We supply servos to builders and clubs who fly sport model aircraft, and we want our own standard-size digital servo for high-voltage receiver packs.
It has to replace the servos now in their airframes, using the trays, horns and receivers they already own.

1. Volume is 50,000 a year. The factory cost should stay under 18 euros each, lead and plug included.
2. It mounts in a tray opening of 41 × 20.5 mm, with four grommets that need 4.4 mm holes on a 48 × 10 mm grid. The lead may go through first, with the servo tilted.
3. The output axis is on the centreline, 10 mm from the middle of the grid, toward the lead.
4. It may reach 31 mm below the tray face and 18 mm above it, and weigh 55 g at most.
5. It takes existing horns: 25-tooth spline, 5.9 mm across, held by an M3 screw.
6. Travel is 90° each way. Linkages lock at 105°, so the output must never get there, even with the signal lost.
7. At 7.4 V it gives 1.08 N m at stall and 353°/s unloaded; at 6.0 V, 0.98 N m and 316°/s.
8. It holds 1.7 kg on a 20 mm horn for as long as the flight lasts (0.33 N m; rate it at 0.35).
9. Supply is 6.0 to 7.4 V nominal, 8.4 V from a full pack. One signal wire carries pulses or the serial bus. The lead is at least 240 mm long, with a three-way plug for 0.64 mm pins at 2.54 mm pitch, supply in the middle.
10. A jammed control surface must not burn out the motor or strip a tooth.
11. Free play at the output is 1° at most, because control surfaces flutter.
12. It works from -20 to +60 °C in dust and grass. Immersion is not required.

The designer's answer:

The tray sets most of this. With 41 × 20.5 mm to pass, I make the body 40 × 20 mm, and almost every gear and motor question becomes one of width. The load case is stall with a 20 mm horn: 1.08 / 0.020 = 54 N of side pull at the spline while the last gear mesh is fully loaded.

**Motor and ratio in a 20 mm body**

Walls of 1.3 mm leave 17.4 mm, so the motor can be 17 mm across. I take a coreless one, 18 mm long: 6.6 mN m and 2.0 A at stall and 19,700 rpm free on 7.4 V. A 24 mm motor would bring more torque, but the servo would grow from 44.3 to 50.3 mm, and the brief allows 31 + 18 = 49 mm. A brushless motor needs a third bridge leg and rotor sensing, which the cost aim won't carry.

353°/s is 58.8 rpm. At a ratio of 279 the motor turns at 16,400 rpm. Can three stages do it? Each would need about 6.5 to 1, so a 9-tooth pinion of module 0.3 drives 59 teeth, 18.1 mm over the tips. The cover is 17.6 mm wide inside. Four stages fit: 42/9 × 46/11 × 46/11 × 41/12 = 279. The largest wheel is then 16.9 mm across, with about 0.3 mm a side.

I assume 73% efficiency for the greased train. At 1.63 A the motor gives 3.3 × 1.63 = 5.4 mN m, and 5.4 × 279 × 0.73 = 1.10 N m at the output. A full 8.4 V pack would push past 2 A and overload the teeth, so the controller holds the motor to 1.63 A and 6.5 V on any higher supply. At 6.5 V the free speed is 17,300 rpm, 5% above what is needed. On 6.0 V, with 0.2 ohms in plug, lead and bridge, 6.0 / 3.9 = 1.54 A gives 1.03 N m.

**Four stages above one deck**

A 1.8 mm deck divides the case. Below it are the motor, at the end away from the output, and the potentiometer, under the output. The stack from the base is 1.2 mm floor, 2.5 mm for joints and lead, 0.8 mm board, 0.5 mm insulating pad, 18 mm motor and the deck: 24.8 mm.

Above, gears 1 and 3 share an axis 10.6 mm from the output, and gear 2 stands 8.55 mm further on. That puts gear 2 only 0.9 mm from the motor's axis, right over its pinion. A bush bridging the pinion, with the wheel above it, would raise the train about 4 mm. Instead, gear 2 is a bell over a tower in the deck. The tower houses the motor pinion, opens toward gear 1 and carries gear 2's lower bush.

Fixed pins with hardened gears turning on them would be the usual answer, but our shop can't hone a hardened 2 mm bore. So pinions 2 and 3 carry their own journals, ground to 1.985 mm, in bronze bushes. Pinion 1 drives brass and can stay at 30 HRC, so its reamed bore runs directly on pinion 3's stem. Each of these three pinions ends in turned-down teeth, pressed into a matching hole in its wheel. The teeth carry the torque, with no key or weld.

The tooth loads choose the materials. The last mesh takes 1.08 / 0.0082 = 132 N on 4 mm of face, or 33 N/mm. Wheel 3 takes about 49 N on 2.2 mm, or 22 N/mm. Wheel 2 takes about 13 N on 1.5 mm, or 9 N/mm. Pinions 2 and 3 and wheel 3 are case-hardened 16MnCr5. Wheels 1 and 2 and the motor pinion are brass, hobbed without heat treatment; cost speaks against steel, but wheel 2 will need it. Pinion 3's stem is the slender spot: 76 N at its lower bush, 4 mm from the shoulder, gives about 400 MPa in bending, against a core yield of about 600; the lasting load makes 210 MPa at the fillet, about half the fatigue limit.

**A shaft pulled sideways**

The output gear has teeth, spline, stop lug and a pocket for the potentiometer drive. Cutting all that from bar is slow, so at 50,000 a year it is metal injection moulded in 420 stainless. Only the thread and grinding run-outs are cut. It is hardened to 50 HRC, and the bearing surfaces are ground true to the teeth.

It runs in two 6 × 10 × 3 mm ball bearings, the lower one inside the gear on a pedestal of the deck. Their centres are 8.9 mm apart. With 132 / cos 20° = 140 N square to the teeth, and the horn pull taken at the spline's tip, the lower carries at most 105 + 42 = 147 N and the upper at most 35 + 96 = 131 N, against 218 N static. Plain bushes would be cheaper, but their wear would show directly as play.

At 95° each way the lug meets a solid block in the cover, flat on flat: 170 N on 3.8 mm², 45 MPa of the 70 or so that hot, moist nylon bears. The controller stops at 90°. The potentiometer has 220° of track and reads the output itself; a magnetic sensor would wear less but cost more. An acetal insert in the gear springs onto its shaft flats, so the coupling adds no lost motion.

**Case, board and lead**

The three case parts are PA6-GF30 mouldings. They weigh about 13 g; aluminium is twice as dense and would take the servo past 60 g. The mounting lugs belong to the top cover, 2.4 mm thick. Four 2 × 30 mm screws run from recesses in the base through the middle case and form about 6 mm of thread in the top cover.

The moulds have to hold the gear axes within 0.02 mm. The last mesh has 0.04 mm of backlash, so its centres may close by 0.04 / (2 tan 20°) = 0.055 mm before it binds. The deck's lip therefore fits across the case, and two keys in line with the centre bush fit lengthwise, with only 0.01 mm a side.

The 36 × 17 mm board is soldered straight to the motor's tags. Three 0.7 mm wires with a loop of slack come from the potentiometer. The lead's three 1.2 mm cores lie flat on the board's underside, so every wire and tag on the board is soldered from below. A TPU strain relief, moulded over the lead, is trapped in a notch of the bottom cover. No wire crosses a moving joint.

**Putting it together**

The deck's two bushes go in first. The motor enters from below and is screwed from above. Potentiometer, pad, board, lead and bottom cover follow from below. Then come gear 1 between four locating pegs, gear 2 on its tower, the lower bearing, the output gear, and gear 3 with its stem through gear 1. Every gear is greased as it goes in. The top cover, with its bushes and bearing pressed in, closes the train, and the four screws clamp all three mouldings. For service, those same screws release both covers, so whoever changes a gear must keep the lower seam together.

**Check against the brief**

1. Cost: not costed; quotes for parts and assembly must be summed against 18 euros before release. Brass gears, moulded case and output gear, and the potentiometer serve it.
2. Tray: met. The body is 40 × 20 mm, with holes on 48 × 10 mm that are 4.4 mm at the tray face and lose 0.08 mm to draft, which soft grommets take; the lead end goes in first.
3. Output position: met, 10 mm.
4. Room: met, 28.1 mm below the tray face and 16.2 mm above it. Mass: the budget is 47 g, but the pieces add up to an estimated 50 g, and the wires and the board's components come on top. That leaves them 5 g of the 55 g allowed, so their mass has to be added up. To be weighed.
5. Horns: met, 25 teeth, 5.9 mm across, M3.
6. Travel: met in geometry, 90° commanded and solid stops at 95°. There is no buffer or clutch, so a hard hit goes into the teeth and the nylon stops; that is to be worked out from the rotor's inertia, then tested.
7. Torque and speed: 1.10 and 1.03 N m by calculation, at an assumed 73%. At 60 °C the winding's resistance is 16% up, which leaves 1.02 and 0.90 N m, a miss: the motor needs a winding of lower resistance. Both speeds depend on friction. To be tested.
8. Lasting load: 0.58 A gives 0.39 N m for 1.2 W in the winding. To be tested hot. Wheel 2's brass flanks will wear first.
9. Supply, signal and lead: the plug fits and about 290 mm of lead is free. Electrical function is to be tested.
10. Jam: after 2 s the controller falls back to 0.58 A. That firmware is still to be written, and there is no fuse behind it. If the code hangs with the output jammed and nothing cuts the motor off, a full pack puts 8.4² / 3.9 = 18 W into servo and lead, which can start a fire. On 6.0 V a hang draws the same 1.54 A as a normal stall, so a fuse can't be trusted to tell them apart. The board therefore needs a watchdog, which isn't in the model yet, a timer of its own beside the processor: when the control loop has sent it no pulse for 1 s, it shuts the bridge off and restarts the processor, or the control surface would hang limp for the rest of the flight. The bridge stays off until the pulses return. To be tested before release, with the code halted and the output jammed. At the controlled stall the steel roots see about 33 / (0.4 × 0.33) = 250 MPa of over 1,000, and wheel 2's brass 90 of 310, so a steady stall strips no tooth. Wheel 2's flanks will bed in at stall, at 680 MPa of contact pressure, where brass yields from about 500, so it has to become tempered steel. To be tested.
11. Free play: 0.45° in the teeth and an estimated 0.7° with bearings and journals. Axes 0.02 mm too far apart add 0.15° and swollen nylon more, to be summed first. To be tested.
12. Environment: the grease is good from -40 to 120 °C, and both seams overlap except near the corners. The gap round the output shaft has no seal, only a shielded bearing behind it. At -20 °C the nylon shrinks and closes the meshes; what that leaves of the 0.055 mm has to be worked out. To be tested.

design.py (build123d, millimetres) builds the pieces and their assembly, and ends with product, the parts list, where each made piece names the folder of its shop programs. Its other words: bodies: what moves as one, the first standing still; joins: how the copies of a body hold; joints: a tree, each at 0 in the pose drawn; stops: copies that meet at the end of a range; couples: gears, screws, belts and cables; cables: drawn only; order: each copy with the way it comes from, and how far; show: about six seconds of the product at work; yearly: how many are made in a year; spec: the ratings, loads, sizes and flows of such a product; drives: what moves each axis; tools: tool points with their payload. Part 1 of 2:

FILE: design.py
"""Standard-size digital high-voltage servo: coreless motor, four metal spur stages, 25-tooth output spline."""

import math
from collections import namedtuple

from build123d import *


# Case; its three mouldings share one origin, under the middle of the base
LENGTH, WIDTH, HEIGHT = 40, 20, 38.1
LOWER_SEAM, UPPER_SEAM = 4.6, 24.8
CORNER_R, EDGE_R = 1.3, 0.5
WALL, RIB, ROOT_R = 1.2, 1, 0.3
DRAFT = 0.5
LEAD_IN = 0.3  # chamfer at seats and spigots
SLIP, END_PLAY = 0.05, 0.15  # play a side of loose pilots, and of the gears between two mouldings
CLOSE_FIT = 0.01  # play a side of the pilots and keys that place a gear's axis; the moulds are tuned to hold the axes within 0.02
SCREW_GRID = (35.4, 15)
SCREW_D, SCREW_PITCH, SCREW_HEAD_D, SCREW_HEAD_H = 2, 0.6, 3.5, 1.25
CASE_SCREW_L, POT_SCREW_L = 30, 5
SCREW_PILOT_D, SCREW_CLEAR_D, SCREW_BOSS_D = 1.7, 2.2, 4

# Gear train: 42/9 x 46/11 x 46/11 x 41/12 = 279 to 1. Backlash is 0.06, 0.06, 0.05 and 0.04, so the centres may close by 0.08 to 0.055
Gear = namedtuple("Gear", "module teeth shift thinning")
PRESSURE_ANGLE = 20
MOTOR_PINION, WHEEL_1 = Gear(0.3, 9, 0.4, 0.015), Gear(0.3, 42, -0.4, 0.045)
PINION_1, WHEEL_2 = Gear(0.3, 11, 0.4, 0.015), Gear(0.3, 46, -0.4, 0.045)
PINION_2, WHEEL_3 = PINION_1, Gear(0.3, 46, -0.4, 0.035)
PINION_3, OUTPUT_WHEEL = Gear(0.4, 12, 0.4, 0.015), Gear(0.4, 41, -0.4, 0.025)


def centres(pinion, wheel):
    return pinion.module * (pinion.teeth + wheel.teeth) / 2


def tip_d(gear):
    return gear.module * (gear.teeth + 2 + 2 * gear.shift)


def root_d(gear):
    return gear.module * (gear.teeth - 2.5 + 2 * gear.shift)


OUTPUT_X = 10
CENTRE_X = OUTPUT_X - centres(PINION_3, OUTPUT_WHEEL)
SECOND_X = CENTRE_X - centres(PINION_2, WHEEL_3)
MOTOR_X = CENTRE_X - centres(MOTOR_PINION, WHEEL_1)

# Journals and bushes. A hardened bore of 2 can't be honed here, so pinions 2 and 3 are cut on their pins,
# which are ground and turn in reamed bushes; gear 1 turns on the stem of pinion 3
BORE_D, BORE_CHAMFER = 2, 0.1
JOURNAL_D, JOURNAL_CHAMFER, JOURNAL_R, STEM_R = BORE_D - 0.015, 0.15, 0.15, 0.25
BUSH_SEAT_D, BUSH_PRESS, BUSH_L, BUSH_CHAMFER, BUSH_PROUD, BUSH_BOSS_D = 4.5, 0.04, 1.65, 0.15, 0.1, 6.7
TOWER_SEAT_D, TOWER_BUSH_PRESS, TOWER_BUSH_L = 2.8, 0.03, 2.6
WELL_D, WELL_DEPTH = 2.4, 0.2  # lets the journal of pinion 3 run the whole length of its bush
DECK_BUSH_Z = 25.5  # the face that gear 1 lies on

# Compound gears: each pinion ends in stub teeth whose tips are pressed into its wheel
Stub = namedtuple("Stub", "d bore")  # the wheel's toothed hole stops at bore, clear of the hob's root fillet
SMALL_STUB, LARGE_STUB = Stub(3.75, 3.15), Stub(5.4, 4.6)
STUB_PRESS, STUB_FLANK_PLAY, STUB_PROUD, STUB_CHAMFER, STUB_SINK_ANGLE = 0.02, 0.01, 0.1, 0.1, 120
WHEEL_1_T, WHEEL_2_T, WHEEL_3_T, OUTPUT_WHEEL_T, WHEEL_GAP = 1, 1.5, 2.2, 4, 0.3
BELL_D, BELL_BORE, BELL_ROOF = 9.2, 7.6, 1.5
MOTOR_PINION_Z, MOTOR_PINION_L = 25, 2
WHEEL_1_Z = DECK_BUSH_Z + STUB_PROUD
WHEEL_2_Z = WHEEL_1_Z + WHEEL_1_T + WHEEL_GAP
PINION_3_Z = WHEEL_2_Z + WHEEL_2_T + WHEEL_GAP
WHEEL_3_Z = PINION_3_Z + OUTPUT_WHEEL_T + WHEEL_GAP
PINION_TOP = WHEEL_3_Z + WHEEL_3_T + STUB_PROUD
COVER_BUSH_Z = PINION_TOP + END_PLAY
BELL_H = WHEEL_3_Z - WHEEL_GAP - WHEEL_2_Z
PINION_2_Z = WHEEL_2_Z + BELL_H - BELL_ROOF - STUB_PROUD
PINION_1_L, PINION_2_L, PINION_3_L = PINION_3_Z - SLIP - DECK_BUSH_Z, PINION_TOP - PINION_2_Z, PINION_TOP - PINION_3_Z
STUB_1_L, STUB_2_L, STUB_3_L = (t + STUB_PROUD for t in (WHEEL_1_T, BELL_ROOF, WHEEL_3_T))
TOP_JOURNAL_2_L, TOWER_JOURNAL_L = BUSH_L - SLIP, TOWER_BUSH_L - END_PLAY
TOP_JOURNAL_3_L, STEM_L = END_PLAY + BUSH_L, PINION_3_Z - DECK_BUSH_Z + BUSH_L - 2 * SLIP

# Output gear; heights from its underside
OUTPUT_Z, OUTPUT_H = 27, 17.3
SPLINE_TEETH, SPLINE_D, SPLINE_ROOT_D, SPLINE_LAND, SPLINE_L = 25, 5.9, 5.3, 0.14, 4.3  # 25T servo horn spline, 5.9 across
SPLINE_TIP_D, SPLINE_TIP_L = 5.2, 0.7
HORN_THREAD_D, HORN_THREAD_L, HORN_DRILL_D, HORN_DRILL_L, HORN_CHAMFER = 3, 5, 2.5, 7, 0.2  # M3 horn screw
HUB_D, WEB_T, RIM_D, TOOTH_ROOT_R, SHOULDER_D, SHAFT_CORE_D, SHAFT_CORE_L = 11.6, 1.4, 13.6, 0.12, 6.7, 2.5, 3.5
# Two MR106ZZ, 218 N static each: at stall, with the pull of a 20 mm horn, the lower takes 147 N and the upper 131 N.
# Each is pressed home on its moulding, and the output gear slides into both
BEARING_BORE, BEARING_D, BEARING_W, UPPER_BEARING_Z = 6, 10, 3, 35.9
RING_T, RING_PRESS, RING_SLIP, RING_RELIEF = 0.5, 0.02, 0.01, 0.25
RUN_OUT_W, RUN_OUT_DEPTH = 0.6, 0.15  # grooves for the grinding wheel
INSERT_L, INSERT_W, INSERT_T, INSERT_R, INSERT_PRESS = 8.2, 4, 1.6, 1.2, 0.04
GATE_ROOM_W, GATE_ROOM = 1.6, 0.55  # at both ends of the insert's pocket, for the vestige of its gate
JAW_L, JAW_T, JAW_GRIP, JAW_CHAMFER = 6.2, 0.8, 0.04, 0.2  # each jaw is bent aside by JAW_GRIP
STOP_ANGLE, STOP_LUG_R, STOP_LUG_W, STOP_LUG_H = 95, 7.4, 2, 2.1  # flat on flat: 170 N on 3.8 mm2 at stall
STOP_BLOCK_T = 2.2
HUB_H, SHOULDER_H = PINION_3_Z - OUTPUT_Z, UPPER_BEARING_Z - END_PLAY - OUTPUT_Z
OUTPUT_WHEEL_TOP = HUB_H + OUTPUT_WHEEL_T
OUTPUT_JOURNAL_D, OUTPUT_SEAT_D, RING_RELIEF_D = BEARING_BORE - RING_SLIP, BEARING_D + RING_SLIP, BEARING_D - 2 * RING_T
INSERT_Z = BEARING_W + RING_RELIEF

# Top cover
SHOULDER_LINE = [(-20, 33.4), (-1.8, 37.2), (15.8, 37.2), (20, 35)]
LABEL_PAD = [(-16.9, 33.3), (-14.2, HEIGHT), (-1.5, HEIGHT), (-0.7, 36.4), (-0.7, 33.3)]
OUTPUT_PAD = [(-0.6, 34.8), (-0.6, 36.4), (0, HEIGHT), (17.4, HEIGHT), (19.1, 34.8)]
PAD_W, PAD_DRAFT, BRIDGE_W = 16, 3, 5.6
PAD_ROOMS = [[(-16, 32.4), (-13.5, HEIGHT - WALL), (-2.6, HEIGHT - WALL), (-2.1, 32.4)],
             [(0.8, 33.6), (1.2, HEIGHT - WALL), (6, HEIGHT - WALL), (6.4, 33.6)]]
BOSS_FOOT_D, BOSS_TOP_D, BOSS_Z = 13.9, 11.2, 39.9
BOSS_RING_D, BOSS_RING_Z, BOSS_HOLE_D, BOSS_EDGE_R, BOSS_RING_R = 10, 40.2, 6.3, 0.3, 0.2
LABEL_X, LABEL_L, LABEL_W, LABEL_R, LABEL_T = -7.6, 10, 13, 0.8, 0.1
LUG_SPAN, LUG_W, LUG_Z, LUG_T, LUG_R, LUG_EDGE_R = 55, 18, 28.1, 2.4, 1, 0.3
LUG_GRID, LUG_HOLE_D, LUG_SLOT = (48, 10), 4.4, 2.6  # standard servo tray: four grommets on 48 x 10
LUG_RIB_SPAN, LUG_RIB_W, LUG_RIB_H = 49.6, 1.6, 0.8
COVER_PILOT_L = 7.3
LUG_TOP = LUG_Z + LUG_T

# Middle case
DECK_T, CASE_WALL = 1.8, 1.3
LIP_T, LIP_H, LIP_CORNER, KEY_W = 0.8, 1, 5.8, 1
NEST_PEG_D, NEST_ANGLE, NEST_PLAY = 1.4, 55, 0.2
TONGUE_T, TONGUE_H, TONGUE_SPANS = 0.55, 0.7, (30, 10)
TOWER_D, TOWER_Z, TOWER_POST_D, TOWER_FLAT, PINION_ROOM_Z = 7, 28, 5.2, 2, 27.2
PEDESTAL_D, PEDESTAL_TOP, PEDESTAL_BORE = BEARING_BORE + 2 * RING_T, 29.8, 3.3
CRADLE_H, CRADLE_ANGLE = 6, 110
POT_BOSS_H, BOARD_RIB_X, LEDGE_Y, BOARD_PLAY = 3.8, 4, 7.7, 0.15
MOTOR_SINK_D, MOTOR_SINK = 3.5, 0.5
DECK_Z = UPPER_SEAM - DECK_T
CASE_WAIST = (LOWER_SEAM + UPPER_SEAM) / 2

# Bottom cover
RECESS, RECESS_H, RECESS_R, BASE_EDGE_R = 4.4, 1.3, 1.5, 0.3
LEDGE_XS = (-12.5, BOARD_RIB_X, 12.5)

# Motor and potentiometer
MOTOR_D, MOTOR_L, MOTOR_NOSE_D, MOTOR_NOSE_L = 17, 18, 4.5, 1.2
MOTOR_SHAFT_D, MOTOR_SHAFT_FLAT, MOTOR_PINION_PRESS = 1.5, 0.15, 0.02  # the flat drives; the pinion is pressed on with the shaft's far end supported
MOTOR_HOLES, MOTOR_THREAD_D, MOTOR_THREAD_L, MOTOR_SCREW_L, MOTOR_CLEAR_D = 11, 1.6, 2.2, 3, 1.8
MOTOR_TAGS, MOTOR_TAG_D, MOTOR_TAG_L = 11, 0.8, 2.1
POT_L, POT_W, POT_H, POT_EARS, POT_EAR_W, POT_EAR_T = 11, 9.5, 4.5, 13.4, 3.4, 1
POT_BUSH_D, POT_BUSH_L, POT_SHAFT_D, POT_SHAFT_L, POT_FLATS, POT_FLAT_L = 5, 5, 3, 12.5, 1.8, 3
POT_TAG_X, POT_TAG_PITCH, POT_TAG_W, POT_TAG_T, POT_TAG_L = 6.2, 2, 0.8, 0.3, 5
POT_Z = DECK_Z - POT_BOSS_H

# Control board and insulating pad: the motor's tags carry the board, ribs and ledges keep it from flexing
BOARD_X, BOARD_L, BOARD_W, BOARD_T, BOARD_RELIEF_R = -0.5, 36, 17, 0.8, 2.3
LEAD_PAD_X, LEAD_PAD_L, LEAD_PAD_W, LEAD_PAD_PITCH = 11.8, 2.2, 1.4, 1.8  # on the underside, where the cores lie flat
POT_PAD_X, WIRE_PAD_PITCH = 9.4, 2
LOOP_X, LOOP_R = 4.5, 2.4
POT_HOLE_D, MOTOR_HOLE_D = 0.7, 1.1
PAD_D, PAD_T, PAD_NOTCH = 16.5, 0.5, 3
BOARD_TOP = DECK_Z - MOTOR_L - PAD_T
BOARD_Z = BOARD_TOP - BOARD_T

# Strain relief; its origin is where the lead passes the case's end face
LEAD_Z, CORE_D, POT_WIRE_D = 2.7, 1.2, 0.7
RELIEF_L, RELIEF_ROOT, RELIEF_TIP = 6.6, (5.8, 3), (5, 2.2)
COLLAR_L, COLLAR_W, COLLAR_H = 1.5, 7, 4.1
NECK_W, NECK_Z, KEEPER_L, KEEPER_Z = 5.2, 1.6, 0.9, 1.25

# Three-way servo plug with polarising tab, for 0.64 square pins at 2.54 pitch
PLUG_AT, PLUG_L, PLUG_W, PLUG_T, PLUG_PITCH, PLUG_TAB = (-3, 15.5), 14, 7.9, 2.6, 2.54, (9, 1.2, 0.8)
CONTACT_L, CONTACT_W, CONTACT_PIN = 11, 1.6, 0.7
COIL_AT, COIL_R, COIL_TURNS, BEND_R = (0, 31.5), 12, 2.75, 6

UP = (Align.CENTER, Align.CENTER, Align.MIN)
DOWN = (Align.CENTER, Align.CENTER, Align.MAX)
SCREW_SPOTS = [(i * SCREW_GRID[0] / 2, j * SCREW_GRID[1] / 2) for i in (-1, 1) for j in (-1, 1)]
MOTOR_SCREW_SPOTS = [(MOTOR_X, j * MOTOR_HOLES / 2) for j in (-1, 1)]
POT_SCREW_SPOTS = [(OUTPUT_X, j * POT_EARS / 2) for j in (-1, 1)]
KEY_SPOTS = [(CENTRE_X, j * (WIDTH / 2 - WALL)) for j in (-1, 1)]
AXIS, OUTPUT_AXIS, CENTRE_AXIS, SECOND_AXIS, MOTOR_AXIS = ([(x, 0)] for x in (0, OUTPUT_X, CENTRE_X, SECOND_X, MOTOR_X))


def level(z):
    return Plane.XY.offset(z)


def lean(height, angle=DRAFT):
    return height * math.tan(math.radians(angle))


def peg(spots, d, root, end, draft=DRAFT, mode=Mode.ADD):
    """Round bosses, d across at the height root and drafted toward the height end."""
    height = abs(end - root)
    with Locations(*[Location((x, y, root), (0 if end > root else 180, 0, 0)) for x, y in spots]):
        if draft:
            Cone(d / 2, d / 2 - lean(height, draft), height, align=UP, mode=mode)
        else:
            Cylinder(d / 2, height, align=UP, mode=mode)


def socket(spots, d, mouth, floor, draft=0, lead_in=0):
    """Holes, d across at the height mouth, with a chamfer there."""
    peg(spots, d, mouth, floor, draft, Mode.SUBTRACT)
    if lead_in:
        depth = math.copysign(lead_in + 0.1, floor - mouth)
        peg(spots, d + 2 * lead_in, mouth, mouth + depth, 45, Mode.SUBTRACT)


def teeth(gear, outside=None):
    """Outline of an involute gear with a tooth on +X; outside turns the tips down."""
    pressure = math.radians(PRESSURE_ANGLE)
    pitch_r, root_r, tip_r = gear.module * gear.teeth / 2, root_d(gear) / 2, (outside or tip_d(gear)) / 2
    base_r = pitch_r * math.cos(pressure)
    thickness = gear.module * (math.pi / 2 + 2 * gear.shift * math.tan(pressure)) - gear.thinning
    foot_r = max(base_r, root_r)

    def flank(r, side, k):
        roll = math.acos(min(base_r / r, 1))
        half = thickness / 2 / pitch_r + math.tan(pressure) - pressure - math.tan(roll) + roll
        return polar(r, k * 360 / gear.teeth + side * math.degrees(half))

    with BuildSketch() as outline:
        with BuildLine():
            edges = []
            for k in range(gear.teeth):
                for side in (-1, 1):
                    edges.append(Edge.make_three_point_arc(*(flank(r, side, k) for r in (foot_r, (foot_r + tip_r) / 2, tip_r))))
                    if root_r < foot_r:
                        edges.append(Edge.make_line(flank(root_r, side, k), flank(foot_r, side, k)))
                edges.append(Edge.make_three_point_arc(flank(tip_r, -1, k), polar(tip_r, k * 360 / gear.teeth), flank(tip_r, 1, k)))
                edges.append(Edge.make_three_point_arc(flank(root_r, 1, k), polar(root_r, (k + 0.5) * 360 / gear.teeth), flank(root_r, -1, k + 1)))
            add(edges)
        make_face()
    return outline.sketch


def polar(r, degrees):
    return Vector(r, 0).rotate(Axis.Z, degrees)


def spline_corners():
    """The serration's outline, with a short land on every crest and in every root."""
    pitch = 360 / SPLINE_TEETH
    return [polar(d / 2, (k + shift) * pitch + side * math.degrees(SPLINE_LAND / d))
            for k in range(SPLINE_TEETH) for d, shift in ((SPLINE_D, 0), (SPLINE_ROOT_D, 0.5)) for side in (-1, 1)]


def side_view(points):
    """A polygon of (x, z) points in the middle plane."""
    with BuildSketch(Plane.XZ) as outline:
        Polygon(*points, align=None)
    return outline.sketch


def cover_shoulders(inset=0):
    """The top cover's box under its sloping shoulders; with an inset, the room in it."""
    (left, _), (right, _) = SHOULDER_LINE[0], SHOULDER_LINE[-1]
    with BuildPart() as box:
        if inset:
            with BuildSketch(level(UPPER_SEAM)):
                Rectangle(LENGTH - 2 * inset, WIDTH - 2 * inset)
            extrude(amount=HEIGHT - UPPER_SEAM, taper=DRAFT)
        else:
            with BuildSketch(level(LUG_TOP)) as plan:
                RectangleRounded(LENGTH, WIDTH, CORNER_R)
            extrude(plan.sketch, HEIGHT - LUG_TOP, taper=DRAFT)
            extrude(plan.sketch, UPPER_SEAM - LUG_TOP, taper=DRAFT)
        roof = [(x, z - inset) for x, z in SHOULDER_LINE]
        sky = [(left - 1, roof[0][1]), *roof, (right + 1, roof[-1][1]), (right + 1, HEIGHT + 1), (left - 1, HEIGHT + 1)]
        extrude(side_view(sky), WIDTH, both=True, mode=Mode.SUBTRACT)
        tops = [face for face in box.faces() if face.normal_at().Z > 0.5]
        fillet([edge for edge in box.edges() if sum(edge in face.edges() for face in tops) == 1], EDGE_R)
    return box.part


def cover_pad(points, width, radius):
    """A raised pad of the top cover, or the room under it, with drafted flanks."""
    foot = min(z for _, z in points)
    with BuildPart() as pad:
        extrude(side_view(points), WIDTH, both=True)
        with BuildSketch(Plane.YZ):
            with Locations((0, foot)):
                Trapezoid(width + 2 * lean(HEIGHT - foot, PAD_DRAFT), HEIGHT - foot, 90 - PAD_DRAFT, align=(Align.CENTER, Align.MIN))
        extrude(amount=LENGTH, both=True, mode=Mode.INTERSECT)
        fillet([edge for edge in pad.edges() if edge.center().Z > foot + 0.01], radius)
    return pad.part


def cover_lugs():
    """The plate that forms both mounting lugs, and their centre ribs."""
    with BuildPart() as lugs:
        with BuildSketch(level(LUG_TOP)):
            RectangleRounded(LUG_SPAN, LUG_W, LUG_R)
        extrude(amount=-LUG_T, taper=1)
        fillet(lugs.edges().group_by(Axis.Z)[0], LUG_EDGE_R)
        with BuildSketch(level(LUG_TOP)):
            RectangleRounded(LUG_RIB_SPAN, LUG_RIB_W, EDGE_R)
        extrude(amount=LUG_RIB_H, taper=2)
        fillet(lugs.edges().group_by(Axis.Z)[-1], LUG_EDGE_R)
        # Grommet holes, slotted to the ends
        with BuildSketch(level(LUG_Z)):
            with GridLocations(*LUG_GRID, 2, 2):
                Circle(LUG_HOLE_D / 2)
            with GridLocations(LUG_SPAN, LUG_GRID[1], 2, 2):
                Rectangle(LUG_SPAN - LUG_GRID[0], LUG_SLOT)
        extrude(amount=LUG_T, taper=1, mode=Mode.SUBTRACT)
    return lugs.part


def cover_room():
    """The gear room, round the screw bosses, the bush bosses, the two keys and the two stop blocks."""
    block_z = OUTPUT_Z + OUTPUT_WHEEL_TOP + WHEEL_GAP
    with BuildPart() as room:
        add(cover_shoulders(WALL))
        for points in PAD_ROOMS:
            add(cover_pad(points, PAD_W - 2 * WALL, ROOT_R))
        peg(OUTPUT_AXIS, BEARING_D + 2 * WALL, UPPER_BEARING_Z, HEIGHT, -PAD_DRAFT, Mode.SUBTRACT)
        peg(SCREW_SPOTS, SCREW_BOSS_D, UPPER_SEAM, HEIGHT, -DRAFT, Mode.SUBTRACT)
        peg(CENTRE_AXIS + SECOND_AXIS, BUSH_BOSS_D, COVER_BUSH_Z + BUSH_PROUD, HEIGHT, -PAD_DRAFT, Mode.SUBTRACT)
        with BuildSketch(level(UPPER_SEAM)):
            with Locations(*KEY_SPOTS):
                Rectangle(KEY_W, 2 * LIP_T)
        extrude(amount=HEIGHT - UPPER_SEAM, taper=-DRAFT, mode=Mode.SUBTRACT)
        for side in (-1, 1):
            with BuildSketch(Plane((OUTPUT_X, 0, block_z), x_dir=polar(1, side * STOP_ANGLE), z_dir=(0, 0, 1))):
                with Locations((BEARING_D / 2 + LEAD_IN, side * (STOP_LUG_W + STOP_BLOCK_T) / 2)):
                    Rectangle(WIDTH / 2, STOP_BLOCK_T, align=(Align.MIN, Align.CENTER))
            extrude(amount=HEIGHT - block_z, taper=-DRAFT, mode=Mode.SUBTRACT)
    return room.part


def output_boss():
    """The cone round the output shaft and the ring on it, with their edges blended."""
    with BuildPart() as boss:
        with Locations((OUTPUT_X, 0, HEIGHT)):
            Cone(BOSS_FOOT_D / 2, BOSS_TOP_D / 2, BOSS_Z - HEIGHT, align=UP)
        fillet(boss.edges().sort_by(Axis.Z)[-1], BOSS_EDGE_R)
        peg(OUTPUT_AXIS, BOSS_RING_D, BOSS_Z, BOSS_RING_Z, PAD_DRAFT)
        fillet(boss.edges().sort_by(Axis.Z)[-1], BOSS_RING_R)
    return boss.part


def make_top_cover():
    seat_top, bush_top = UPPER_BEARING_Z + BEARING_W, COVER_BUSH_Z + BUSH_L
    with BuildPart() as cover:
        add(cover_shoulders())
        add(cover_lugs())
        fillet(cover.edges().filter_by(Axis.Y).filter_by_position(Axis.Z, LUG_Z - SLIP, LUG_Z + SLIP).filter_by_position(Axis.X, -LENGTH / 2, LENGTH / 2), ROOT_R)
        # Two raised pads, and the bridge between them that roofs the centre bush
        add(cover_pad(LABEL_PAD, PAD_W, EDGE_R))
        add(cover_pad(OUTPUT_PAD, PAD_W, EDGE_R))
        with BuildSketch(level(HEIGHT - 0.1)):
            with Locations(*CENTRE_AXIS):
                Rectangle(BRIDGE_W / 2, BRIDGE_W)
        extrude(amount=-WALL, taper=-PAD_DRAFT)
        # Output boss and label recess
        add(output_boss())
        with BuildSketch(level(HEIGHT)):
            with Locations((LABEL_X, 0)):
                RectangleRounded(LABEL_L + 0.3, LABEL_W + 0.3, LABEL_R + 0.15)
        extrude(amount=-LABEL_T, taper=PAD_DRAFT, mode=Mode.SUBTRACT)
        # Gear room, bearing seat with its inner-ring relief, bush seats and screw pilots
        add(cover_room(), mode=Mode.SUBTRACT)
        socket(OUTPUT_AXIS, BEARING_D - RING_PRESS, UPPER_BEARING_Z, seat_top, lead_in=LEAD_IN)
        socket(OUTPUT_AXIS, RING_RELIEF_D, seat_top, seat_top + RING_RELIEF, PAD_DRAFT)
        socket(OUTPUT_AXIS, BOSS_HOLE_D, seat_top, BOSS_RING_Z, DRAFT)
        socket(CENTRE_AXIS + SECOND_AXIS, BUSH_SEAT_D, COVER_BUSH_Z + BUSH_PROUD, bush_top, lead_in=BORE_CHAMFER)
        socket(CENTRE_AXIS, WELL_D, bush_top, bush_top + WELL_DEPTH, 30)
        socket(SCREW_SPOTS, SCREW_PILOT_D, UPPER_SEAM, UPPER_SEAM + COVER_PILOT_L, lead_in=LEAD_IN)
    return cover.part


def seam_tongues(grow=0):
    """The tongues of the lower seam, between the screw tubes; with grow, the rebates that take them."""
    inset = CASE_WALL - lean(DECK_Z - LOWER_SEAM)
    with BuildSketch(level(LOWER_SEAM)) as plan:
        for inner, span, angle in ((WIDTH / 2 - inset, TONGUE_SPANS[0], 90), (LENGTH / 2 - inset, TONGUE_SPANS[1], 0)):
            with PolarLocations(inner + TONGUE_T / 2, 2, angle):
                Rectangle(TONGUE_T + 2 * grow, span + 2 * grow)
        with Locations((LENGTH / 2, 0)):
            Rectangle(WIDTH / 2, NECK_W - 4 * grow, mode=Mode.SUBTRACT)
    return plan.sketch


def case_room():
    """The motor and board room, round the screw tubes, motor cradle, sensor bosses and board ribs."""
    with BuildPart() as room:
        with BuildSketch(level(DECK_Z)):
            Rectangle(LENGTH - 2 * CASE_WALL, WIDTH - 2 * CASE_WALL)
        extrude(amount=LOWER_SEAM - DECK_Z, taper=-DRAFT)
        peg(SCREW_SPOTS, SCREW_BOSS_D, LOWER_SEAM, DECK_Z, -DRAFT, Mode.SUBTRACT)
        inner = MOTOR_X + MOTOR_D / 2 + 2 * SLIP
        with BuildSketch(Plane.XZ):
            Polygon((inner, DECK_Z), (inner + lean(CRADLE_H, 1), DECK_Z - CRADLE_H), (inner + RIB, DECK_Z - CRADLE_H),
                    (inner + RIB + lean(CRADLE_H, 1), DECK_Z), align=None)
        axis = Axis((MOTOR_X, 0, 0), (0, 0, 1))
        cradle = revolve(axis=axis, revolution_arc=CRADLE_ANGLE, mode=Mode.PRIVATE).rotate(axis, -CRADLE_ANGLE / 2)
        with BuildSketch(level(DECK_Z)):
            Rectangle(LENGTH, MOTOR_D * math.sin(math.radians(CRADLE_ANGLE / 2)))
        add(cradle & extrude(amount=-CRADLE_H, taper=1, mode=Mode.PRIVATE), mode=Mode.SUBTRACT)
        with BuildSketch(level(POT_Z)):
            with Locations(*[(OUTPUT_X, j * WIDTH / 2) for j in (-1, 1)]):
                SlotCenterToCenter(WIDTH - POT_EARS, SCREW_BOSS_D, rotation=90)
        extrude(amount=POT_BOSS_H, taper=-DRAFT, mode=Mode.SUBTRACT)
        with BuildSketch(level(BOARD_TOP + BOARD_PLAY)):
            with Locations(*[(BOARD_RIB_X, j * WIDTH / 2) for j in (-1, 1)]):
                Rectangle(RIB - 0.2, WIDTH - 2 * LEDGE_Y)
        extrude(amount=DECK_Z - BOARD_TOP, taper=-DRAFT, mode=Mode.SUBTRACT)
        fillet(room.edges().group_by(Axis.Z)[-1], ROOT_R)
    return room.part


def deck_lip():
    """The eight-sided lip that centres the top cover across; its two notches take the cover's keys, in line with the centre bush."""
    with BuildSketch() as outer:
        Rectangle(LENGTH - 2 * (WALL + SLIP), WIDTH - 2 * (WALL + CLOSE_FIT))
        chamfer(outer.vertices(), LIP_CORNER)
    with BuildPart() as lip:
        with BuildSketch(level(UPPER_SEAM)):
            add(outer.sketch)
            with Locations(*KEY_SPOTS):
                Rectangle(KEY_W + 2 * CLOSE_FIT, 4 * LIP_T, mode=Mode.SUBTRACT)
        extrude(amount=LIP_H, taper=1)
        chamfer(lip.edges().group_by(Axis.Z)[-1], LEAD_IN)
        with BuildSketch(level(UPPER_SEAM)):
            add(outer.sketch)
            offset(amount=-LIP_T, kind=Kind.INTERSECTION)
        extrude(amount=LIP_H, taper=-1, mode=Mode.SUBTRACT)
    return lip.part


def deck_tower():
    """The tower over the motor pinion: flat toward gear 1, with a post for the bush of gear 2."""
    with BuildPart() as tower:
        peg(SECOND_AXIS, TOWER_D, UPPER_SEAM, TOWER_Z)
        peg(SECOND_AXIS, TOWER_POST_D, TOWER_Z, PINION_2_Z - BUSH_PROUD)
        with BuildSketch(level(UPPER_SEAM)):
            with Locations((SECOND_X + TOWER_FLAT, 0)):
                Rectangle(TOWER_D, TOWER_D, align=(Align.MIN, Align.CENTER))
        extrude(amount=PINION_2_Z - UPPER_SEAM, taper=-DRAFT, mode=Mode.SUBTRACT)
    return tower.part


def make_middle_case():
    nest = polar(tip_d(WHEEL_1) / 2 + NEST_PLAY + NEST_PEG_D / 2, NEST_ANGLE)
    nest_spots, nest_z = [(CENTRE_X + i * nest.X, j * nest.Y) for i in (-1, 1) for j in (-1, 1)], WHEEL_1_Z + WHEEL_1_T / 2
    with BuildPart() as case:
        with BuildSketch(level(UPPER_SEAM)):
            RectangleRounded(LENGTH, WIDTH, CORNER_R)
        extrude(amount=LOWER_SEAM - UPPER_SEAM, taper=DRAFT)
        # Room, seam tongues, lip and pinion tower
        add(case_room(), mode=Mode.SUBTRACT)
        extrude(seam_tongues(), -TONGUE_H, taper=1)
        add(deck_lip())
        add(deck_tower())
        socket(MOTOR_AXIS, MOTOR_NOSE_D + 2 * CLOSE_FIT, DECK_Z, UPPER_SEAM, lead_in=LEAD_IN)
        socket(MOTOR_AXIS, MOTOR_NOSE_D + 2 * CLOSE_FIT, UPPER_SEAM, PINION_ROOM_Z, DRAFT)
        socket(SECOND_AXIS, TOWER_SEAT_D, PINION_2_Z - BUSH_PROUD, PINION_2_Z - TOWER_BUSH_L, lead_in=BORE_CHAMFER)
        socket(MOTOR_SCREW_SPOTS, MOTOR_CLEAR_D, UPPER_SEAM, DECK_Z)
        socket(MOTOR_SCREW_SPOTS, MOTOR_SINK_D, UPPER_SEAM, UPPER_SEAM - MOTOR_SINK)
        # Seat of the centre bush, and four pegs that keep gear 1 over it until the stem of pinion 3 is in
        peg(CENTRE_AXIS, BUSH_BOSS_D, UPPER_SEAM, DECK_BUSH_Z - BUSH_PROUD, PAD_DRAFT)
        socket(CENTRE_AXIS, BUSH_SEAT_D, DECK_BUSH_Z - BUSH_PROUD, DECK_BUSH_Z - BUSH_L, lead_in=BORE_CHAMFER)
        peg(nest_spots, NEST_PEG_D, UPPER_SEAM, nest_z, 0)
        peg(nest_spots, NEST_PEG_D, nest_z, nest_z + LEAD_IN, 45)
        # Pedestal of the lower bearing, with the potentiometer's pilot under it
        peg(OUTPUT_AXIS, PEDESTAL_D, OUTPUT_Z, UPPER_SEAM, -PAD_DRAFT)
        peg(OUTPUT_AXIS, BEARING_BORE + RING_PRESS, OUTPUT_Z, PEDESTAL_TOP - LEAD_IN, 0)
        peg(OUTPUT_AXIS, BEARING_BORE + RING_PRESS, PEDESTAL_TOP - LEAD_IN, PEDESTAL_TOP, 30)
        socket(OUTPUT_AXIS, POT_BUSH_D + 2 * CLOSE_FIT, DECK_Z, UPPER_SEAM, lead_in=LEAD_IN)
        socket(OUTPUT_AXIS, PEDESTAL_BORE, UPPER_SEAM, PEDESTAL_TOP, DRAFT)
        socket(POT_SCREW_SPOTS, SCREW_PILOT_D, POT_Z, POT_Z + POT_SCREW_L - 0.3, lead_in=0.2)
        # Screw ways, cored from both ends
        peg(SCREW_SPOTS, SCREW_CLEAR_D, CASE_WAIST, UPPER_SEAM, -DRAFT, Mode.SUBTRACT)
        peg(SCREW_SPOTS, SCREW_CLEAR_D, CASE_WAIST, LOWER_SEAM, -DRAFT, Mode.SUBTRACT)
    return case.part


def base_skin():
    """The bottom cover's outside: a rim, and a cross-shaped sole that leaves four corner recesses."""
    with BuildPart() as rim:
        with BuildSketch(level(LOWER_SEAM)):
            RectangleRounded(LENGTH, WIDTH, CORNER_R)
        extrude(amount=RECESS_H - LOWER_SEAM, taper=DRAFT)
        fillet(rim.edges().group_by(Axis.Z)[0], EDGE_R)
    with BuildPart() as skin:
        with BuildSketch(level(LOWER_SEAM)) as cross:
            Rectangle(LENGTH, WIDTH - 2 * RECESS)
            Rectangle(LENGTH - 2 * RECESS, WIDTH)
            fillet([v for v in cross.vertices() if abs(v.X) < LENGTH / 2 - 1 and abs(v.Y) < WIDTH / 2 - 1], RECESS_R)
        extrude(amount=-LOWER_SEAM, taper=DRAFT)
        ends = skin.edges().group_by(Axis.Z)[0].sort_by(Axis.X)
        fillet([ends[0], ends[-1]], RECESS_H)
        sides = skin.edges().group_by(Axis.Z)[0].sort_by(Axis.Y)
        fillet([sides[0], sides[-1]], BASE_EDGE_R)
        add(rim.part)
    return skin.part


def base_room():
    """The room under the board, round the recesses, screw bosses and board ledges."""
    with BuildPart() as room:
        with BuildSketch(level(LOWER_SEAM)):
            Rectangle(LENGTH - 2 * WALL, WIDTH - 2 * WALL)
        extrude(amount=WALL - LOWER_SEAM, taper=DRAFT)
        with BuildSketch(level(RECESS_H + RIB)):
            with GridLocations(LENGTH, WIDTH, 2, 2):
                RectangleRounded(2 * (RECESS + RIB), 2 * (RECESS + RIB), RECESS_R + RIB)
        extrude(amount=-RECESS_H - RIB, taper=-1, mode=Mode.SUBTRACT)
        peg(SCREW_SPOTS, SCREW_BOSS_D, LOWER_SEAM, WALL, -1, Mode.SUBTRACT)
        with BuildSketch(level(BOARD_Z - BOARD_PLAY)):
            with Locations(*[(x, j * WIDTH / 2) for x in LEDGE_XS for j in (-1, 1)]):
                Rectangle(RIB, WIDTH - 2 * LEDGE_Y)
        extrude(amount=-BOARD_Z, taper=-1, mode=Mode.SUBTRACT)
        fillet(room.edges().group_by(Axis.Z)[0], ROOT_R)
    return room.part


def make_bottom_cover():
    with BuildPart() as cover:
        add(base_skin())
        # Room, seam rebates, notch for the strain relief and screw holes
        add(base_room(), mode=Mode.SUBTRACT)
        extrude(seam_tongues(2 * SLIP), -TONGUE_H - 2 * SLIP, taper=1, mode=Mode.SUBTRACT)
        with BuildSketch(level(NECK_Z)):
            with Locations((LENGTH / 2, 0)):
                Rectangle(4 * WALL, NECK_W)
        extrude(amount=LOWER_SEAM - NECK_Z, taper=-DRAFT, mode=Mode.SUBTRACT)
        peg(SCREW_SPOTS, SCREW_CLEAR_D, RECESS_H, LOWER_SEAM, -DRAFT, Mode.SUBTRACT)
    return cover.part


def output_spline():
    """The 25-tooth serration with its tapered tip."""
    with BuildPart() as spline:
        with BuildSketch(level(OUTPUT_H - SPLINE_L)):
            Polygon(*spline_corners(), align=None)
        extrude(amount=SPLINE_L, taper=DRAFT / 2)
        with BuildSketch(Plane.XZ):
            slope = (SPLINE_D - SPLINE_TIP_D) / 2 / SPLINE_TIP_L
            Polygon(*[(SPLINE_TIP_D / 2 - slope * dz, OUTPUT_H + dz) for dz in (-1, 1)], (SPLINE_D, OUTPUT_H + 1), align=None)
        revolve(axis=Axis.Z, mode=Mode.SUBTRACT)
    return spline.part


def output_hub():
    """Hub, bearing shoulder and stop lug, less the drive insert's pocket and the core up the shaft."""
    with BuildPart() as hub:
        peg(AXIS, HUB_D, 0, OUTPUT_WHEEL_TOP, 0)
        peg(AXIS, SHOULDER_D, OUTPUT_WHEEL_TOP, SHOULDER_H, 0)
        with BuildSketch(level(OUTPUT_WHEEL_TOP)):
            RectangleRounded(STOP_LUG_R, STOP_LUG_W, ROOT_R / 2, align=(Align.MIN, Align.CENTER))
        extrude(amount=STOP_LUG_H, taper=DRAFT)
        socket(AXIS, RING_RELIEF_D, 0, INSERT_Z)
        with BuildSketch(level(INSERT_Z)):
            RectangleRounded(INSERT_W, INSERT_L, INSERT_R)
        extrude(amount=INSERT_T, mode=Mode.SUBTRACT)
        with BuildSketch(level(0)):
            RectangleRounded(GATE_ROOM_W, INSERT_L + 2 * GATE_ROOM, ROOT_R)
        extrude(amount=INSERT_Z + INSERT_T, mode=Mode.SUBTRACT)
        socket(AXIS, SHAFT_CORE_D, INSERT_Z + INSERT_T, INSERT_Z + INSERT_T + SHAFT_CORE_L, DRAFT)
    return hub.part


def output_wheel():
    """The toothed rim with its rounded roots, and the web to the hub."""
    with BuildPart() as wheel:
        with BuildSketch(level(HUB_H)) as outline:
            add(teeth(OUTPUT_WHEEL))
            fillet([v for v in outline.vertices() if math.hypot(v.X, v.Y) < root_d(OUTPUT_WHEEL) / 2 + SLIP], TOOTH_ROOT_R)
            Circle(HUB_D / 2, mode=Mode.SUBTRACT)
        extrude(amount=OUTPUT_WHEEL_T)
        socket(AXIS, RIM_D, HUB_H, OUTPUT_WHEEL_TOP - WEB_T)
    return wheel.part


def make_output_gear():
    journal_top = OUTPUT_H - SPLINE_L
    with BuildPart() as gear:
        # Hub, and the upper bearing's journal over its run-out
        add(output_hub())
        peg(AXIS, OUTPUT_JOURNAL_D - 2 * RUN_OUT_DEPTH, SHOULDER_H, SHOULDER_H + RUN_OUT_W, 0)
        peg(AXIS, OUTPUT_JOURNAL_D, SHOULDER_H + RUN_OUT_W, journal_top - LEAD_IN, 0)
        with Locations((0, 0, journal_top - LEAD_IN)):
            Cone(OUTPUT_JOURNAL_D / 2, SPLINE_D / 2, LEAD_IN, align=UP)
        # Lower bearing's seat and its run-out
        socket(AXIS, OUTPUT_SEAT_D, 0, BEARING_W, lead_in=HORN_CHAMFER)
        socket(AXIS, OUTPUT_SEAT_D + 2 * RUN_OUT_DEPTH, BEARING_W - RUN_OUT_W, BEARING_W)
        # Spline and horn thread
        add(output_spline())
        socket(AXIS, HORN_THREAD_D, OUTPUT_H, OUTPUT_H - HORN_THREAD_L, lead_in=HORN_CHAMFER)
        drilled((0, 0), HORN_DRILL_D, OUTPUT_H, HORN_DRILL_L)
        # Wheel
        add(output_wheel())
    return gear.part


def drilled(spot, d, mouth, depth):
    """A blind hole from above that ends in a 140 degree point."""
    socket([spot], d, mouth, mouth - depth)
    with Locations((*spot, mouth - depth)):
        Cone(0, d / 2, lean(d / 2, 20), align=DOWN, mode=Mode.SUBTRACT)


def pinion(gear, length, stub, shoulder, end):
    """A pinion's teeth, turned down to stubs from the height shoulder to the height end, with a lead-in there."""
    r, nose = (stub.d + STUB_PRESS) / 2, math.copysign(STUB_CHAMFER, end - shoulder)
    with BuildPart() as part:
        extrude(teeth(gear), length)
        with BuildSketch(Plane.XZ):
            Polygon((r, shoulder), (r, end - nose), (r - 2 * STUB_CHAMFER, end + nose), (tip_d(gear), end + nose), (tip_d(gear), shoulder), align=None)
        revolve(axis=Axis.Z, mode=Mode.SUBTRACT)
    return part.part


def journal(root, end, radius):
    """A journal between two heights, with a fillet at its root and a chamfer at its end."""
    r, way = JOURNAL_D / 2, math.copysign(1, end - root)
    with BuildPart() as part:
        with BuildSketch(Plane.XZ):
            with BuildLine():
                Polyline((r + radius, root), (0, root), (0, end), (r - JOURNAL_CHAMFER, end), (r, end - way * JOURNAL_CHAMFER), (r, root + way * radius))
                TangentArc((r, root + way * radius), (r + radius, root), tangent=(0, -way))
            make_face()
        revolve(axis=Axis.Z)
    return part.part


def make_pinion_1():
    """Not hardened, for it drives brass: its reamed bore stays true."""
    with BuildPart() as part:
        add(pinion(PINION_1, PINION_1_L, SMALL_STUB, STUB_1_L, 0))
        socket(AXIS, BORE_D, 0, PINION_1_L, lead_in=BORE_CHAMFER)
        socket(AXIS, BORE_D, PINION_1_L, 0, lead_in=STEM_R)
    return part.part


def make_pinion_2():
    with BuildPart() as part:
        add(pinion(PINION_2, PINION_2_L, SMALL_STUB, STUB_2_L, 0))
        add(journal(0, -TOWER_JOURNAL_L, JOURNAL_R))
        add(journal(PINION_2_L, PINION_2_L + TOP_JOURNAL_2_L, JOURNAL_R))
    return part.part


def make_pinion_3():
    with BuildPart() as part:
        add(pinion(PINION_3, PINION_3_L, LARGE_STUB, PINION_3_L - STUB_3_L, PINION_3_L))
        add(journal(0, -STEM_L, STEM_R))
        add(journal(PINION_3_L, PINION_3_L + TOP_JOURNAL_3_L, JOURNAL_R))
    return part.part


def motor_pinion_hole():
    with BuildSketch() as hole:
        Circle((MOTOR_SHAFT_D - MOTOR_PINION_PRESS) / 2)
        with Locations((MOTOR_SHAFT_D - MOTOR_SHAFT_FLAT, 0)):
            Rectangle(MOTOR_SHAFT_D, MOTOR_SHAFT_D, mode=Mode.SUBTRACT)
    return hole.sketch


def make_motor_pinion():
    with BuildPart() as part:
        extrude(teeth(MOTOR_PINION), MOTOR_PINION_L)
        extrude(motor_pinion_hole(), MOTOR_PINION_L, mode=Mode.SUBTRACT)
        peg(AXIS, MOTOR_SHAFT_D + 2 * BORE_CHAMFER, 0, MOTOR_SHAFT_FLAT + 2 * BORE_CHAMFER, 45, Mode.SUBTRACT)
    return part.part


def stub_hole(gear, stub):
    """The toothed hole for a pinion's stub: tight on the tips, just clear of the flanks, and well clear of the roots."""
    with BuildSketch() as hole:
        add(teeth(gear._replace(thinning=gear.thinning - STUB_FLANK_PLAY), stub.d))
        Circle(stub.bore / 2)
    return hole.sketch


def stub_sink(stub, mouth, way):
    """The countersink that leads a stub in at the height mouth, upward (1) or downward (-1)."""
    peg(AXIS, stub.d + 2 * STUB_CHAMFER, mouth, mouth + way * WHEEL_1_T / 2, STUB_SINK_ANGLE / 2, Mode.SUBTRACT)


def make_wheel_1():
    with BuildPart() as wheel:
        extrude(teeth(WHEEL_1), WHEEL_1_T)
        extrude(stub_hole(PINION_1, SMALL_STUB), WHEEL_1_T, mode=Mode.SUBTRACT)
        stub_sink(SMALL_STUB, WHEEL_1_T, -1)
    return wheel.part


def make_wheel_2():
    with BuildPart() as wheel:
        extrude(teeth(WHEEL_2), WHEEL_2_T)
        # The bell that stands over the pinion tower
        Cylinder(BELL_D / 2, BELL_H, align=UP)
        chamfer(wheel.edges().sort_by(Axis.Z)[-1], LEAD_IN)
        socket(AXIS, BELL_BORE, 0, BELL_H - BELL_ROOF, lead_in=LEAD_IN)
        extrude(stub_hole(PINION_2, SMALL_STUB), BELL_H, mode=Mode.SUBTRACT)
        stub_sink(SMALL_STUB, BELL_H, -1)
    return wheel.part


def make_wheel_3():
    with BuildPart() as wheel:
        extrude(teeth(WHEEL_3), WHEEL_3_T)
        extrude(stub_hole(PINION_3, LARGE_STUB), WHEEL_3_T, mode=Mode.SUBTRACT)
        stub_sink(LARGE_STUB, 0, 1)
    return wheel.part


def bush(d, length):
    """The thrust face lies on z = 0, the knurled body hangs below."""
    with BuildPart() as part:
        Cylinder(d / 2, length, align=DOWN)
        chamfer(part.edges().sort_by(Axis.Z)[0], BUSH_CHAMFER)
        socket(AXIS, BORE_D, 0, -length, lead_in=BUSH_CHAMFER)
    return part.part


def make_pin_bush():
    return bush(BUSH_SEAT_D + BUSH_PRESS, BUSH_L)


def make_tower_bush():
    return bush(TOWER_SEAT_D + TOWER_BUSH_PRESS, TOWER_BUSH_L)


def insert_slot(grow=0):
    with BuildSketch() as slot:
        RectangleRounded(POT_FLATS - 2 * JAW_GRIP + 2 * grow, JAW_L + 2 * grow, EDGE_R + grow)
    return slot.sketch


def make_drive_insert():
    """Two ends that are pressed into the output gear, and between them two free jaws that spring onto the potentiometer's flats."""
    with BuildPart() as insert:
        with BuildSketch():
            RectangleRounded(INSERT_W + INSERT_PRESS, INSERT_L + INSERT_PRESS, INSERT_R + INSERT_PRESS / 2)
        extrude(amount=INSERT_T)
        chamfer(insert.edges().group_by(Axis.Z)[-1], JAW_CHAMFER)
        extrude(insert_slot(), INSERT_T, mode=Mode.SUBTRACT)
        chamfer(insert.faces().sort_by(Axis.Z)[0].inner_wires()[0].edges(), JAW_CHAMFER)
        with BuildSketch():
            with GridLocations(POT_FLATS - 2 * JAW_GRIP + 2 * JAW_T + INSERT_W, 0, 2, 1):
                RectangleRounded(INSERT_W, JAW_L - EDGE_R, ROOT_R)
        extrude(amount=INSERT_T, mode=Mode.SUBTRACT)
    return insert.part


def make_inner_ring():
    with BuildPart() as ring:
        Cylinder(BEARING_BORE / 2 + RING_T, BEARING_W, align=UP)
        socket(AXIS, BEARING_BORE, 0, BEARING_W, lead_in=0.1)
        socket(AXIS, BEARING_BORE, BEARING_W, 0, lead_in=0.1)
    return ring.part


def make_outer_ring():
    """The outer ring with its balls and two recessed shields."""
    with BuildPart() as ring:
        Cylinder(BEARING_D / 2, BEARING_W, align=UP)
        chamfer(ring.edges().filter_by(GeomType.CIRCLE), 0.1)
        socket(AXIS, BEARING_BORE + 2 * RING_T + 0.1, 0, BEARING_W)
        socket(AXIS, BEARING_D - 1.4 * RING_T, 0, 0.2)
        socket(AXIS, BEARING_D - 1.4 * RING_T, BEARING_W, BEARING_W - 0.2)
    return ring.part


def make_motor():
    """The front face lies on z = 0."""
    with BuildPart() as motor:
        Cylinder(MOTOR_D / 2, MOTOR_L, align=DOWN)
        fillet(motor.edges().filter_by(GeomType.CIRCLE), EDGE_R)
        Cylinder(MOTOR_NOSE_D / 2, MOTOR_NOSE_L, align=UP)
        chamfer(motor.edges().sort_by(Axis.Z)[-1], LEAD_IN)
        socket(AXIS, MOTOR_SHAFT_D + 0.06, MOTOR_NOSE_L, 1 - MOTOR_L)
        socket([(0, j * MOTOR_HOLES / 2) for j in (-1, 1)], MOTOR_THREAD_D, 0, -MOTOR_THREAD_L)
        peg([(0, j * MOTOR_TAGS / 2) for j in (-1, 1)], MOTOR_TAG_D, -MOTOR_L, -MOTOR_L - MOTOR_TAG_L, 0)
    return motor.part


def make_motor_rotor():
    """The shaft; the end of its flat is the pinion's shoulder."""
    shoulder = MOTOR_PINION_Z - DECK_Z
    with BuildPart() as rotor:
        peg(AXIS, MOTOR_SHAFT_D, 1.1 - MOTOR_L, shoulder + MOTOR_PINION_L, 0)
        chamfer(rotor.edges().sort_by(Axis.Z)[-1], 0.1)
        with Locations((MOTOR_SHAFT_D - MOTOR_SHAFT_FLAT, 0, shoulder + BORE_CHAMFER)):
            Box(MOTOR_SHAFT_D, MOTOR_SHAFT_D, MOTOR_PINION_L, align=UP, mode=Mode.SUBTRACT)
    return rotor.part


def make_potentiometer():
    """The mounting face lies on z = 0."""
    with BuildPart() as pot:
        with BuildSketch():
            RectangleRounded(POT_L, POT_W, 1)
        extrude(amount=-POT_H)
        with BuildSketch():
            SlotCenterToCenter(POT_EARS, POT_EAR_W, rotation=90)
        extrude(amount=-POT_EAR_T)
        socket([(0, j * POT_EARS / 2) for j in (-1, 1)], SCREW_CLEAR_D, 0, -POT_EAR_T)
        Cylinder(POT_BUSH_D / 2, POT_BUSH_L, align=UP)
        chamfer(pot.edges().sort_by(Axis.Z)[-1], LEAD_IN)
        socket(AXIS, POT_SHAFT_D + 0.06, POT_BUSH_L, -POT_H / 2)
        # Three solder tags, bent down beside the body
        for j in (-1, 0, 1):
            with Locations((POT_TAG_X, j * POT_TAG_PITCH, -POT_H / 2)):
                Box(POT_TAG_T, POT_TAG_W, POT_TAG_L - POT_H / 2, align=DOWN)
                Box(POT_TAG_X - POT_L / 2, POT_TAG_W, POT_TAG_T, align=(Align.MAX, Align.CENTER, Align.MAX))
    return pot.part


def make_potentiometer_shaft():
    with BuildPart() as shaft:
        peg(AXIS, POT_SHAFT_D, 0.1 - POT_H / 2, POT_SHAFT_L, 0)
        chamfer(shaft.edges().sort_by(Axis.Z)[-1], LEAD_IN)
        with Locations(*[(i * (POT_FLATS + POT_SHAFT_D) / 2, 0, POT_SHAFT_L) for i in (-1, 1)]):
            Box(POT_SHAFT_D, POT_SHAFT_D, POT_FLAT_L, align=DOWN, mode=Mode.SUBTRACT)
    return shaft.part


def pan_screw(d, length, head_d, head_h):
    """A cross-recessed pan head screw; its head stands on z = 0."""
    with BuildPart() as screw:
        Cylinder(head_d / 2, head_h, align=UP)
        fillet(screw.edges().sort_by(Axis.Z)[-1], 0.7 * head_h)
        fillet(screw.edges().sort_by(Axis.Z)[0], 0.15)
        Cylinder(d / 2, length, align=DOWN)
        chamfer(screw.edges().sort_by(Axis.Z)[0], 0.15 * d)
        for plane in (Plane.XZ, Plane.YZ):
            with BuildSketch(plane):
                Polygon((-0.5 * d, head_h), (-0.2 * d, 0.2), (0.2 * d, 0.2), (0.5 * d, head_h), align=None)
            extrude(amount=0.12 * d, both=True, mode=Mode.SUBTRACT)
    return screw.part

def make_case_screw():
    return pan_screw(SCREW_D, CASE_SCREW_L, SCREW_HEAD_D, SCREW_HEAD_H)


def make_potentiometer_screw():
    return pan_screw(SCREW_D, POT_SCREW_L, SCREW_HEAD_D, SCREW_HEAD_H)


def make_motor_screw():
    return pan_screw(MOTOR_THREAD_D, MOTOR_SCREW_L, 3.2, 1.3)


def board_outline():
    with BuildSketch() as outline:
        with Locations((BOARD_X, 0)):
            Rectangle(BOARD_L, BOARD_W)
        for x, y in SCREW_SPOTS:
            with Locations((x + math.copysign(BOARD_RELIEF_R, x), y + math.copysign(BOARD_RELIEF_R, y))):
                RectangleRounded(4 * BOARD_RELIEF_R, 4 * BOARD_RELIEF_R, BOARD_RELIEF_R, mode=Mode.SUBTRACT)
    return outline.sketch


def make_control_board():
    with BuildPart() as board:
        extrude(board_outline(), BOARD_T)
        socket([(MOTOR_X, j * MOTOR_TAGS / 2) for j in (-1, 1)], MOTOR_HOLE_D, 0, BOARD_T)
        socket([(POT_PAD_X, j * WIRE_PAD_PITCH) for j in (-1, 0, 1)], POT_HOLE_D, 0, BOARD_T)
    return board.part


def make_insulating_pad():
    with BuildPart() as pad:
        with BuildSketch() as outline:
            Circle(PAD_D / 2)
            with GridLocations(0, MOTOR_TAGS + PAD_NOTCH, 1, 2):
                SlotCenterToCenter(PAD_NOTCH, PAD_NOTCH, rotation=90, mode=Mode.SUBTRACT)
        extrude(amount=PAD_T)
    return pad.part


def make_label():
    """Left blank."""
    with BuildPart() as label:
        with BuildSketch():
            RectangleRounded(LABEL_L, LABEL_W, LABEL_R)
        extrude(amount=LABEL_T)
    return label.part


def make_strain_relief():
    top = COLLAR_H / 2
    with BuildPart() as relief:
        with BuildSketch(Plane.YZ):
            RectangleRounded(COLLAR_W, COLLAR_H, EDGE_R)
        extrude(amount=COLLAR_L)
        fillet(relief.edges().group_by(Axis.X)[0] + relief.edges().group_by(Axis.X)[-1], 0.3)
        for x, size in ((COLLAR_L, RELIEF_ROOT), (RELIEF_L, RELIEF_TIP)):
            with BuildSketch(Plane.YZ.offset(x)):
                RectangleRounded(*size, EDGE_R)
        loft()
        fillet(relief.edges().group_by(Axis.X)[-1], 0.2)
        # The neck in the case's notch and the keeper behind the wall
        with Locations((0, 0, NECK_Z - LEAD_Z)):
            Box(WALL + SLIP, NECK_W, LOWER_SEAM - NECK_Z, align=(Align.MAX, Align.CENTER, Align.MIN))
        with BuildSketch(Plane.YZ.offset(-WALL - SLIP)):
            with Locations((0, top)):
                RectangleRounded(COLLAR_W, LEAD_Z + top - KEEPER_Z, EDGE_R, align=(Align.CENTER, Align.MAX))
        extrude(amount=-KEEPER_L)
        extrude(lead_way(), 2 * RELIEF_L, both=True, mode=Mode.SUBTRACT)
    return relief.part


def lead_way():
    """The section of the flat lead that the strain relief is moulded over."""
    with BuildSketch(Plane.YZ) as slot:
        SlotOverall(3 * CORE_D, CORE_D)
    return slot.sketch


def make_plug():
    """The wires enter at x = 0, the receiver's pins at x = -PLUG_L."""
    with BuildPart() as plug:
        Box(PLUG_L, PLUG_W, PLUG_T, align=(Align.MAX, Align.CENTER, Align.MIN))
        chamfer(plug.edges().group_by(Axis.X)[0], LEAD_IN)
        with Locations((LEAD_IN - PLUG_L, -PLUG_W / 2, 0)):
            Box(*PLUG_TAB, align=(Align.MIN, Align.MAX, Align.MIN))
        for j in (-1, 0, 1):
            with Locations((0, j * PLUG_PITCH, PLUG_T / 2)):
                Box(PLUG_L - 1, CONTACT_W + SLIP, CONTACT_W + SLIP, align=(Align.MAX, Align.CENTER, Align.CENTER), mode=Mode.SUBTRACT)
                Box(2 * PLUG_L, CONTACT_PIN + 0.3, CONTACT_PIN + 0.3, mode=Mode.SUBTRACT)
            with Locations((-PLUG_L / 2, j * PLUG_PITCH, PLUG_T)):
                Box(3, 1.2, PLUG_T / 2, mode=Mode.SUBTRACT)  # latch window
    return plug.part


def make_plug_contact():
    with BuildPart() as contact:
        Box(CONTACT_L, CONTACT_W, CONTACT_W, align=(Align.MIN, Align.CENTER, Align.CENTER))
        Box(CONTACT_L, CONTACT_PIN, CONTACT_PIN, mode=Mode.SUBTRACT)
        with Locations(Location((CONTACT_L, 0, 0), (0, 90, 0))):
            Cylinder(CORE_D / 2, CONTACT_L / 2, mode=Mode.SUBTRACT)  # crimp barrel
    return contact.part


def lead_line():
    """The middle of the flat lead outside the case, as (x, y, z, heading, bank, fall): round the back, coiled, and on to the plug."""
    floor, start, (coil_x, coil_y) = CORE_D / 2, LENGTH / 2 + RELIEF_L, COIL_AT
    radius = (coil_y - COIL_R) / 2
    line = []
    for angle, z, bank, fall in ((0, LEAD_Z, 0, 0), (45, 1.7, 15, 0.17), (90, 0.9, 14, 0.04), (135, floor, 0, 0), (180, floor, 0, 0)):
        spot = Vector(start, radius) + polar(radius, angle - 90)
        line.append((spot.X, spot.Y, z, angle, bank, fall))
    for k in range(round(8 * COIL_TURNS) + 1):
        spot = Vector(coil_x, coil_y) + polar(COIL_R, -90 - 45 * k)
        line.append((spot.X, spot.Y, floor + 1.1 * CORE_D * k / 8, 180 - 45 * k, 0, 0))
    line.append((coil_x + COIL_R, PLUG_AT[1] + BEND_R, 2.6, -90, 0, 0.2))
    line.append((coil_x + COIL_R - BEND_R, PLUG_AT[1], PLUG_T / 2, 180, 0, 0))
    return line


def lead_core(side):
    """One core from its pad under the board to its contact; side is -1 for ground, 0 for supply, 1 for signal."""
    inside = LENGTH / 2 - WALL - SLIP - KEEPER_L
    way = [["case", [x, side * LEAD_PAD_PITCH, BOARD_Z - CORE_D / 2], [1, 0, 0]] for x in (LEAD_PAD_X, LEAD_PAD_X + LEAD_PAD_L / 2)]
    way.append(["case", [inside, side * CORE_D, LEAD_Z], [1, 0, 0]])
    for x, y, z, heading, bank, fall in lead_line():
        across = polar(CORE_D * math.cos(math.radians(bank)), heading + 90) - Vector(0, 0, CORE_D * math.sin(math.radians(bank)))
        way.append(["case", list(Vector(x, y, z) + across * side), list(polar(1, heading) - Vector(0, 0, fall))])
    for x in (PLUG_AT[0], PLUG_AT[0] - (PLUG_L - CONTACT_L)):
        way.append(["case", [x, PLUG_AT[1] - side * PLUG_PITCH, PLUG_T / 2], [-1, 0, 0]])
    return way


def pot_wire(side):
    """One wire from its tag to its pad, with a loop of slack for soldering."""
    x, z, r = OUTPUT_X + POT_TAG_X, POT_Z - POT_TAG_L, LOOP_R
    way = [(x, z, (0, -1)), (x - r, z - r, (-1, 0)), (LOOP_X, BOARD_TOP + 3 * r, (-1, 0)), (LOOP_X - r, BOARD_TOP + 2 * r, (0, -1)),
           (LOOP_X, BOARD_TOP + r, (1, 0)), (POT_PAD_X - r, BOARD_TOP + r, (1, 0)), (POT_PAD_X, BOARD_TOP, (0, -1))]
    return [["case", [x, side * WIRE_PAD_PITCH, z], [dx, 0, dz]] for x, z, (dx, dz) in way]


if __name__ == "__main__":
    pin_bush, case_screw, contact = make_pin_bush(), make_case_screw(), make_plug_contact()
    motor_screw, pot_screw = make_motor_screw(), make_potentiometer_screw()
    over, half_turn = (180, 0, 0), (0, 0, 180)
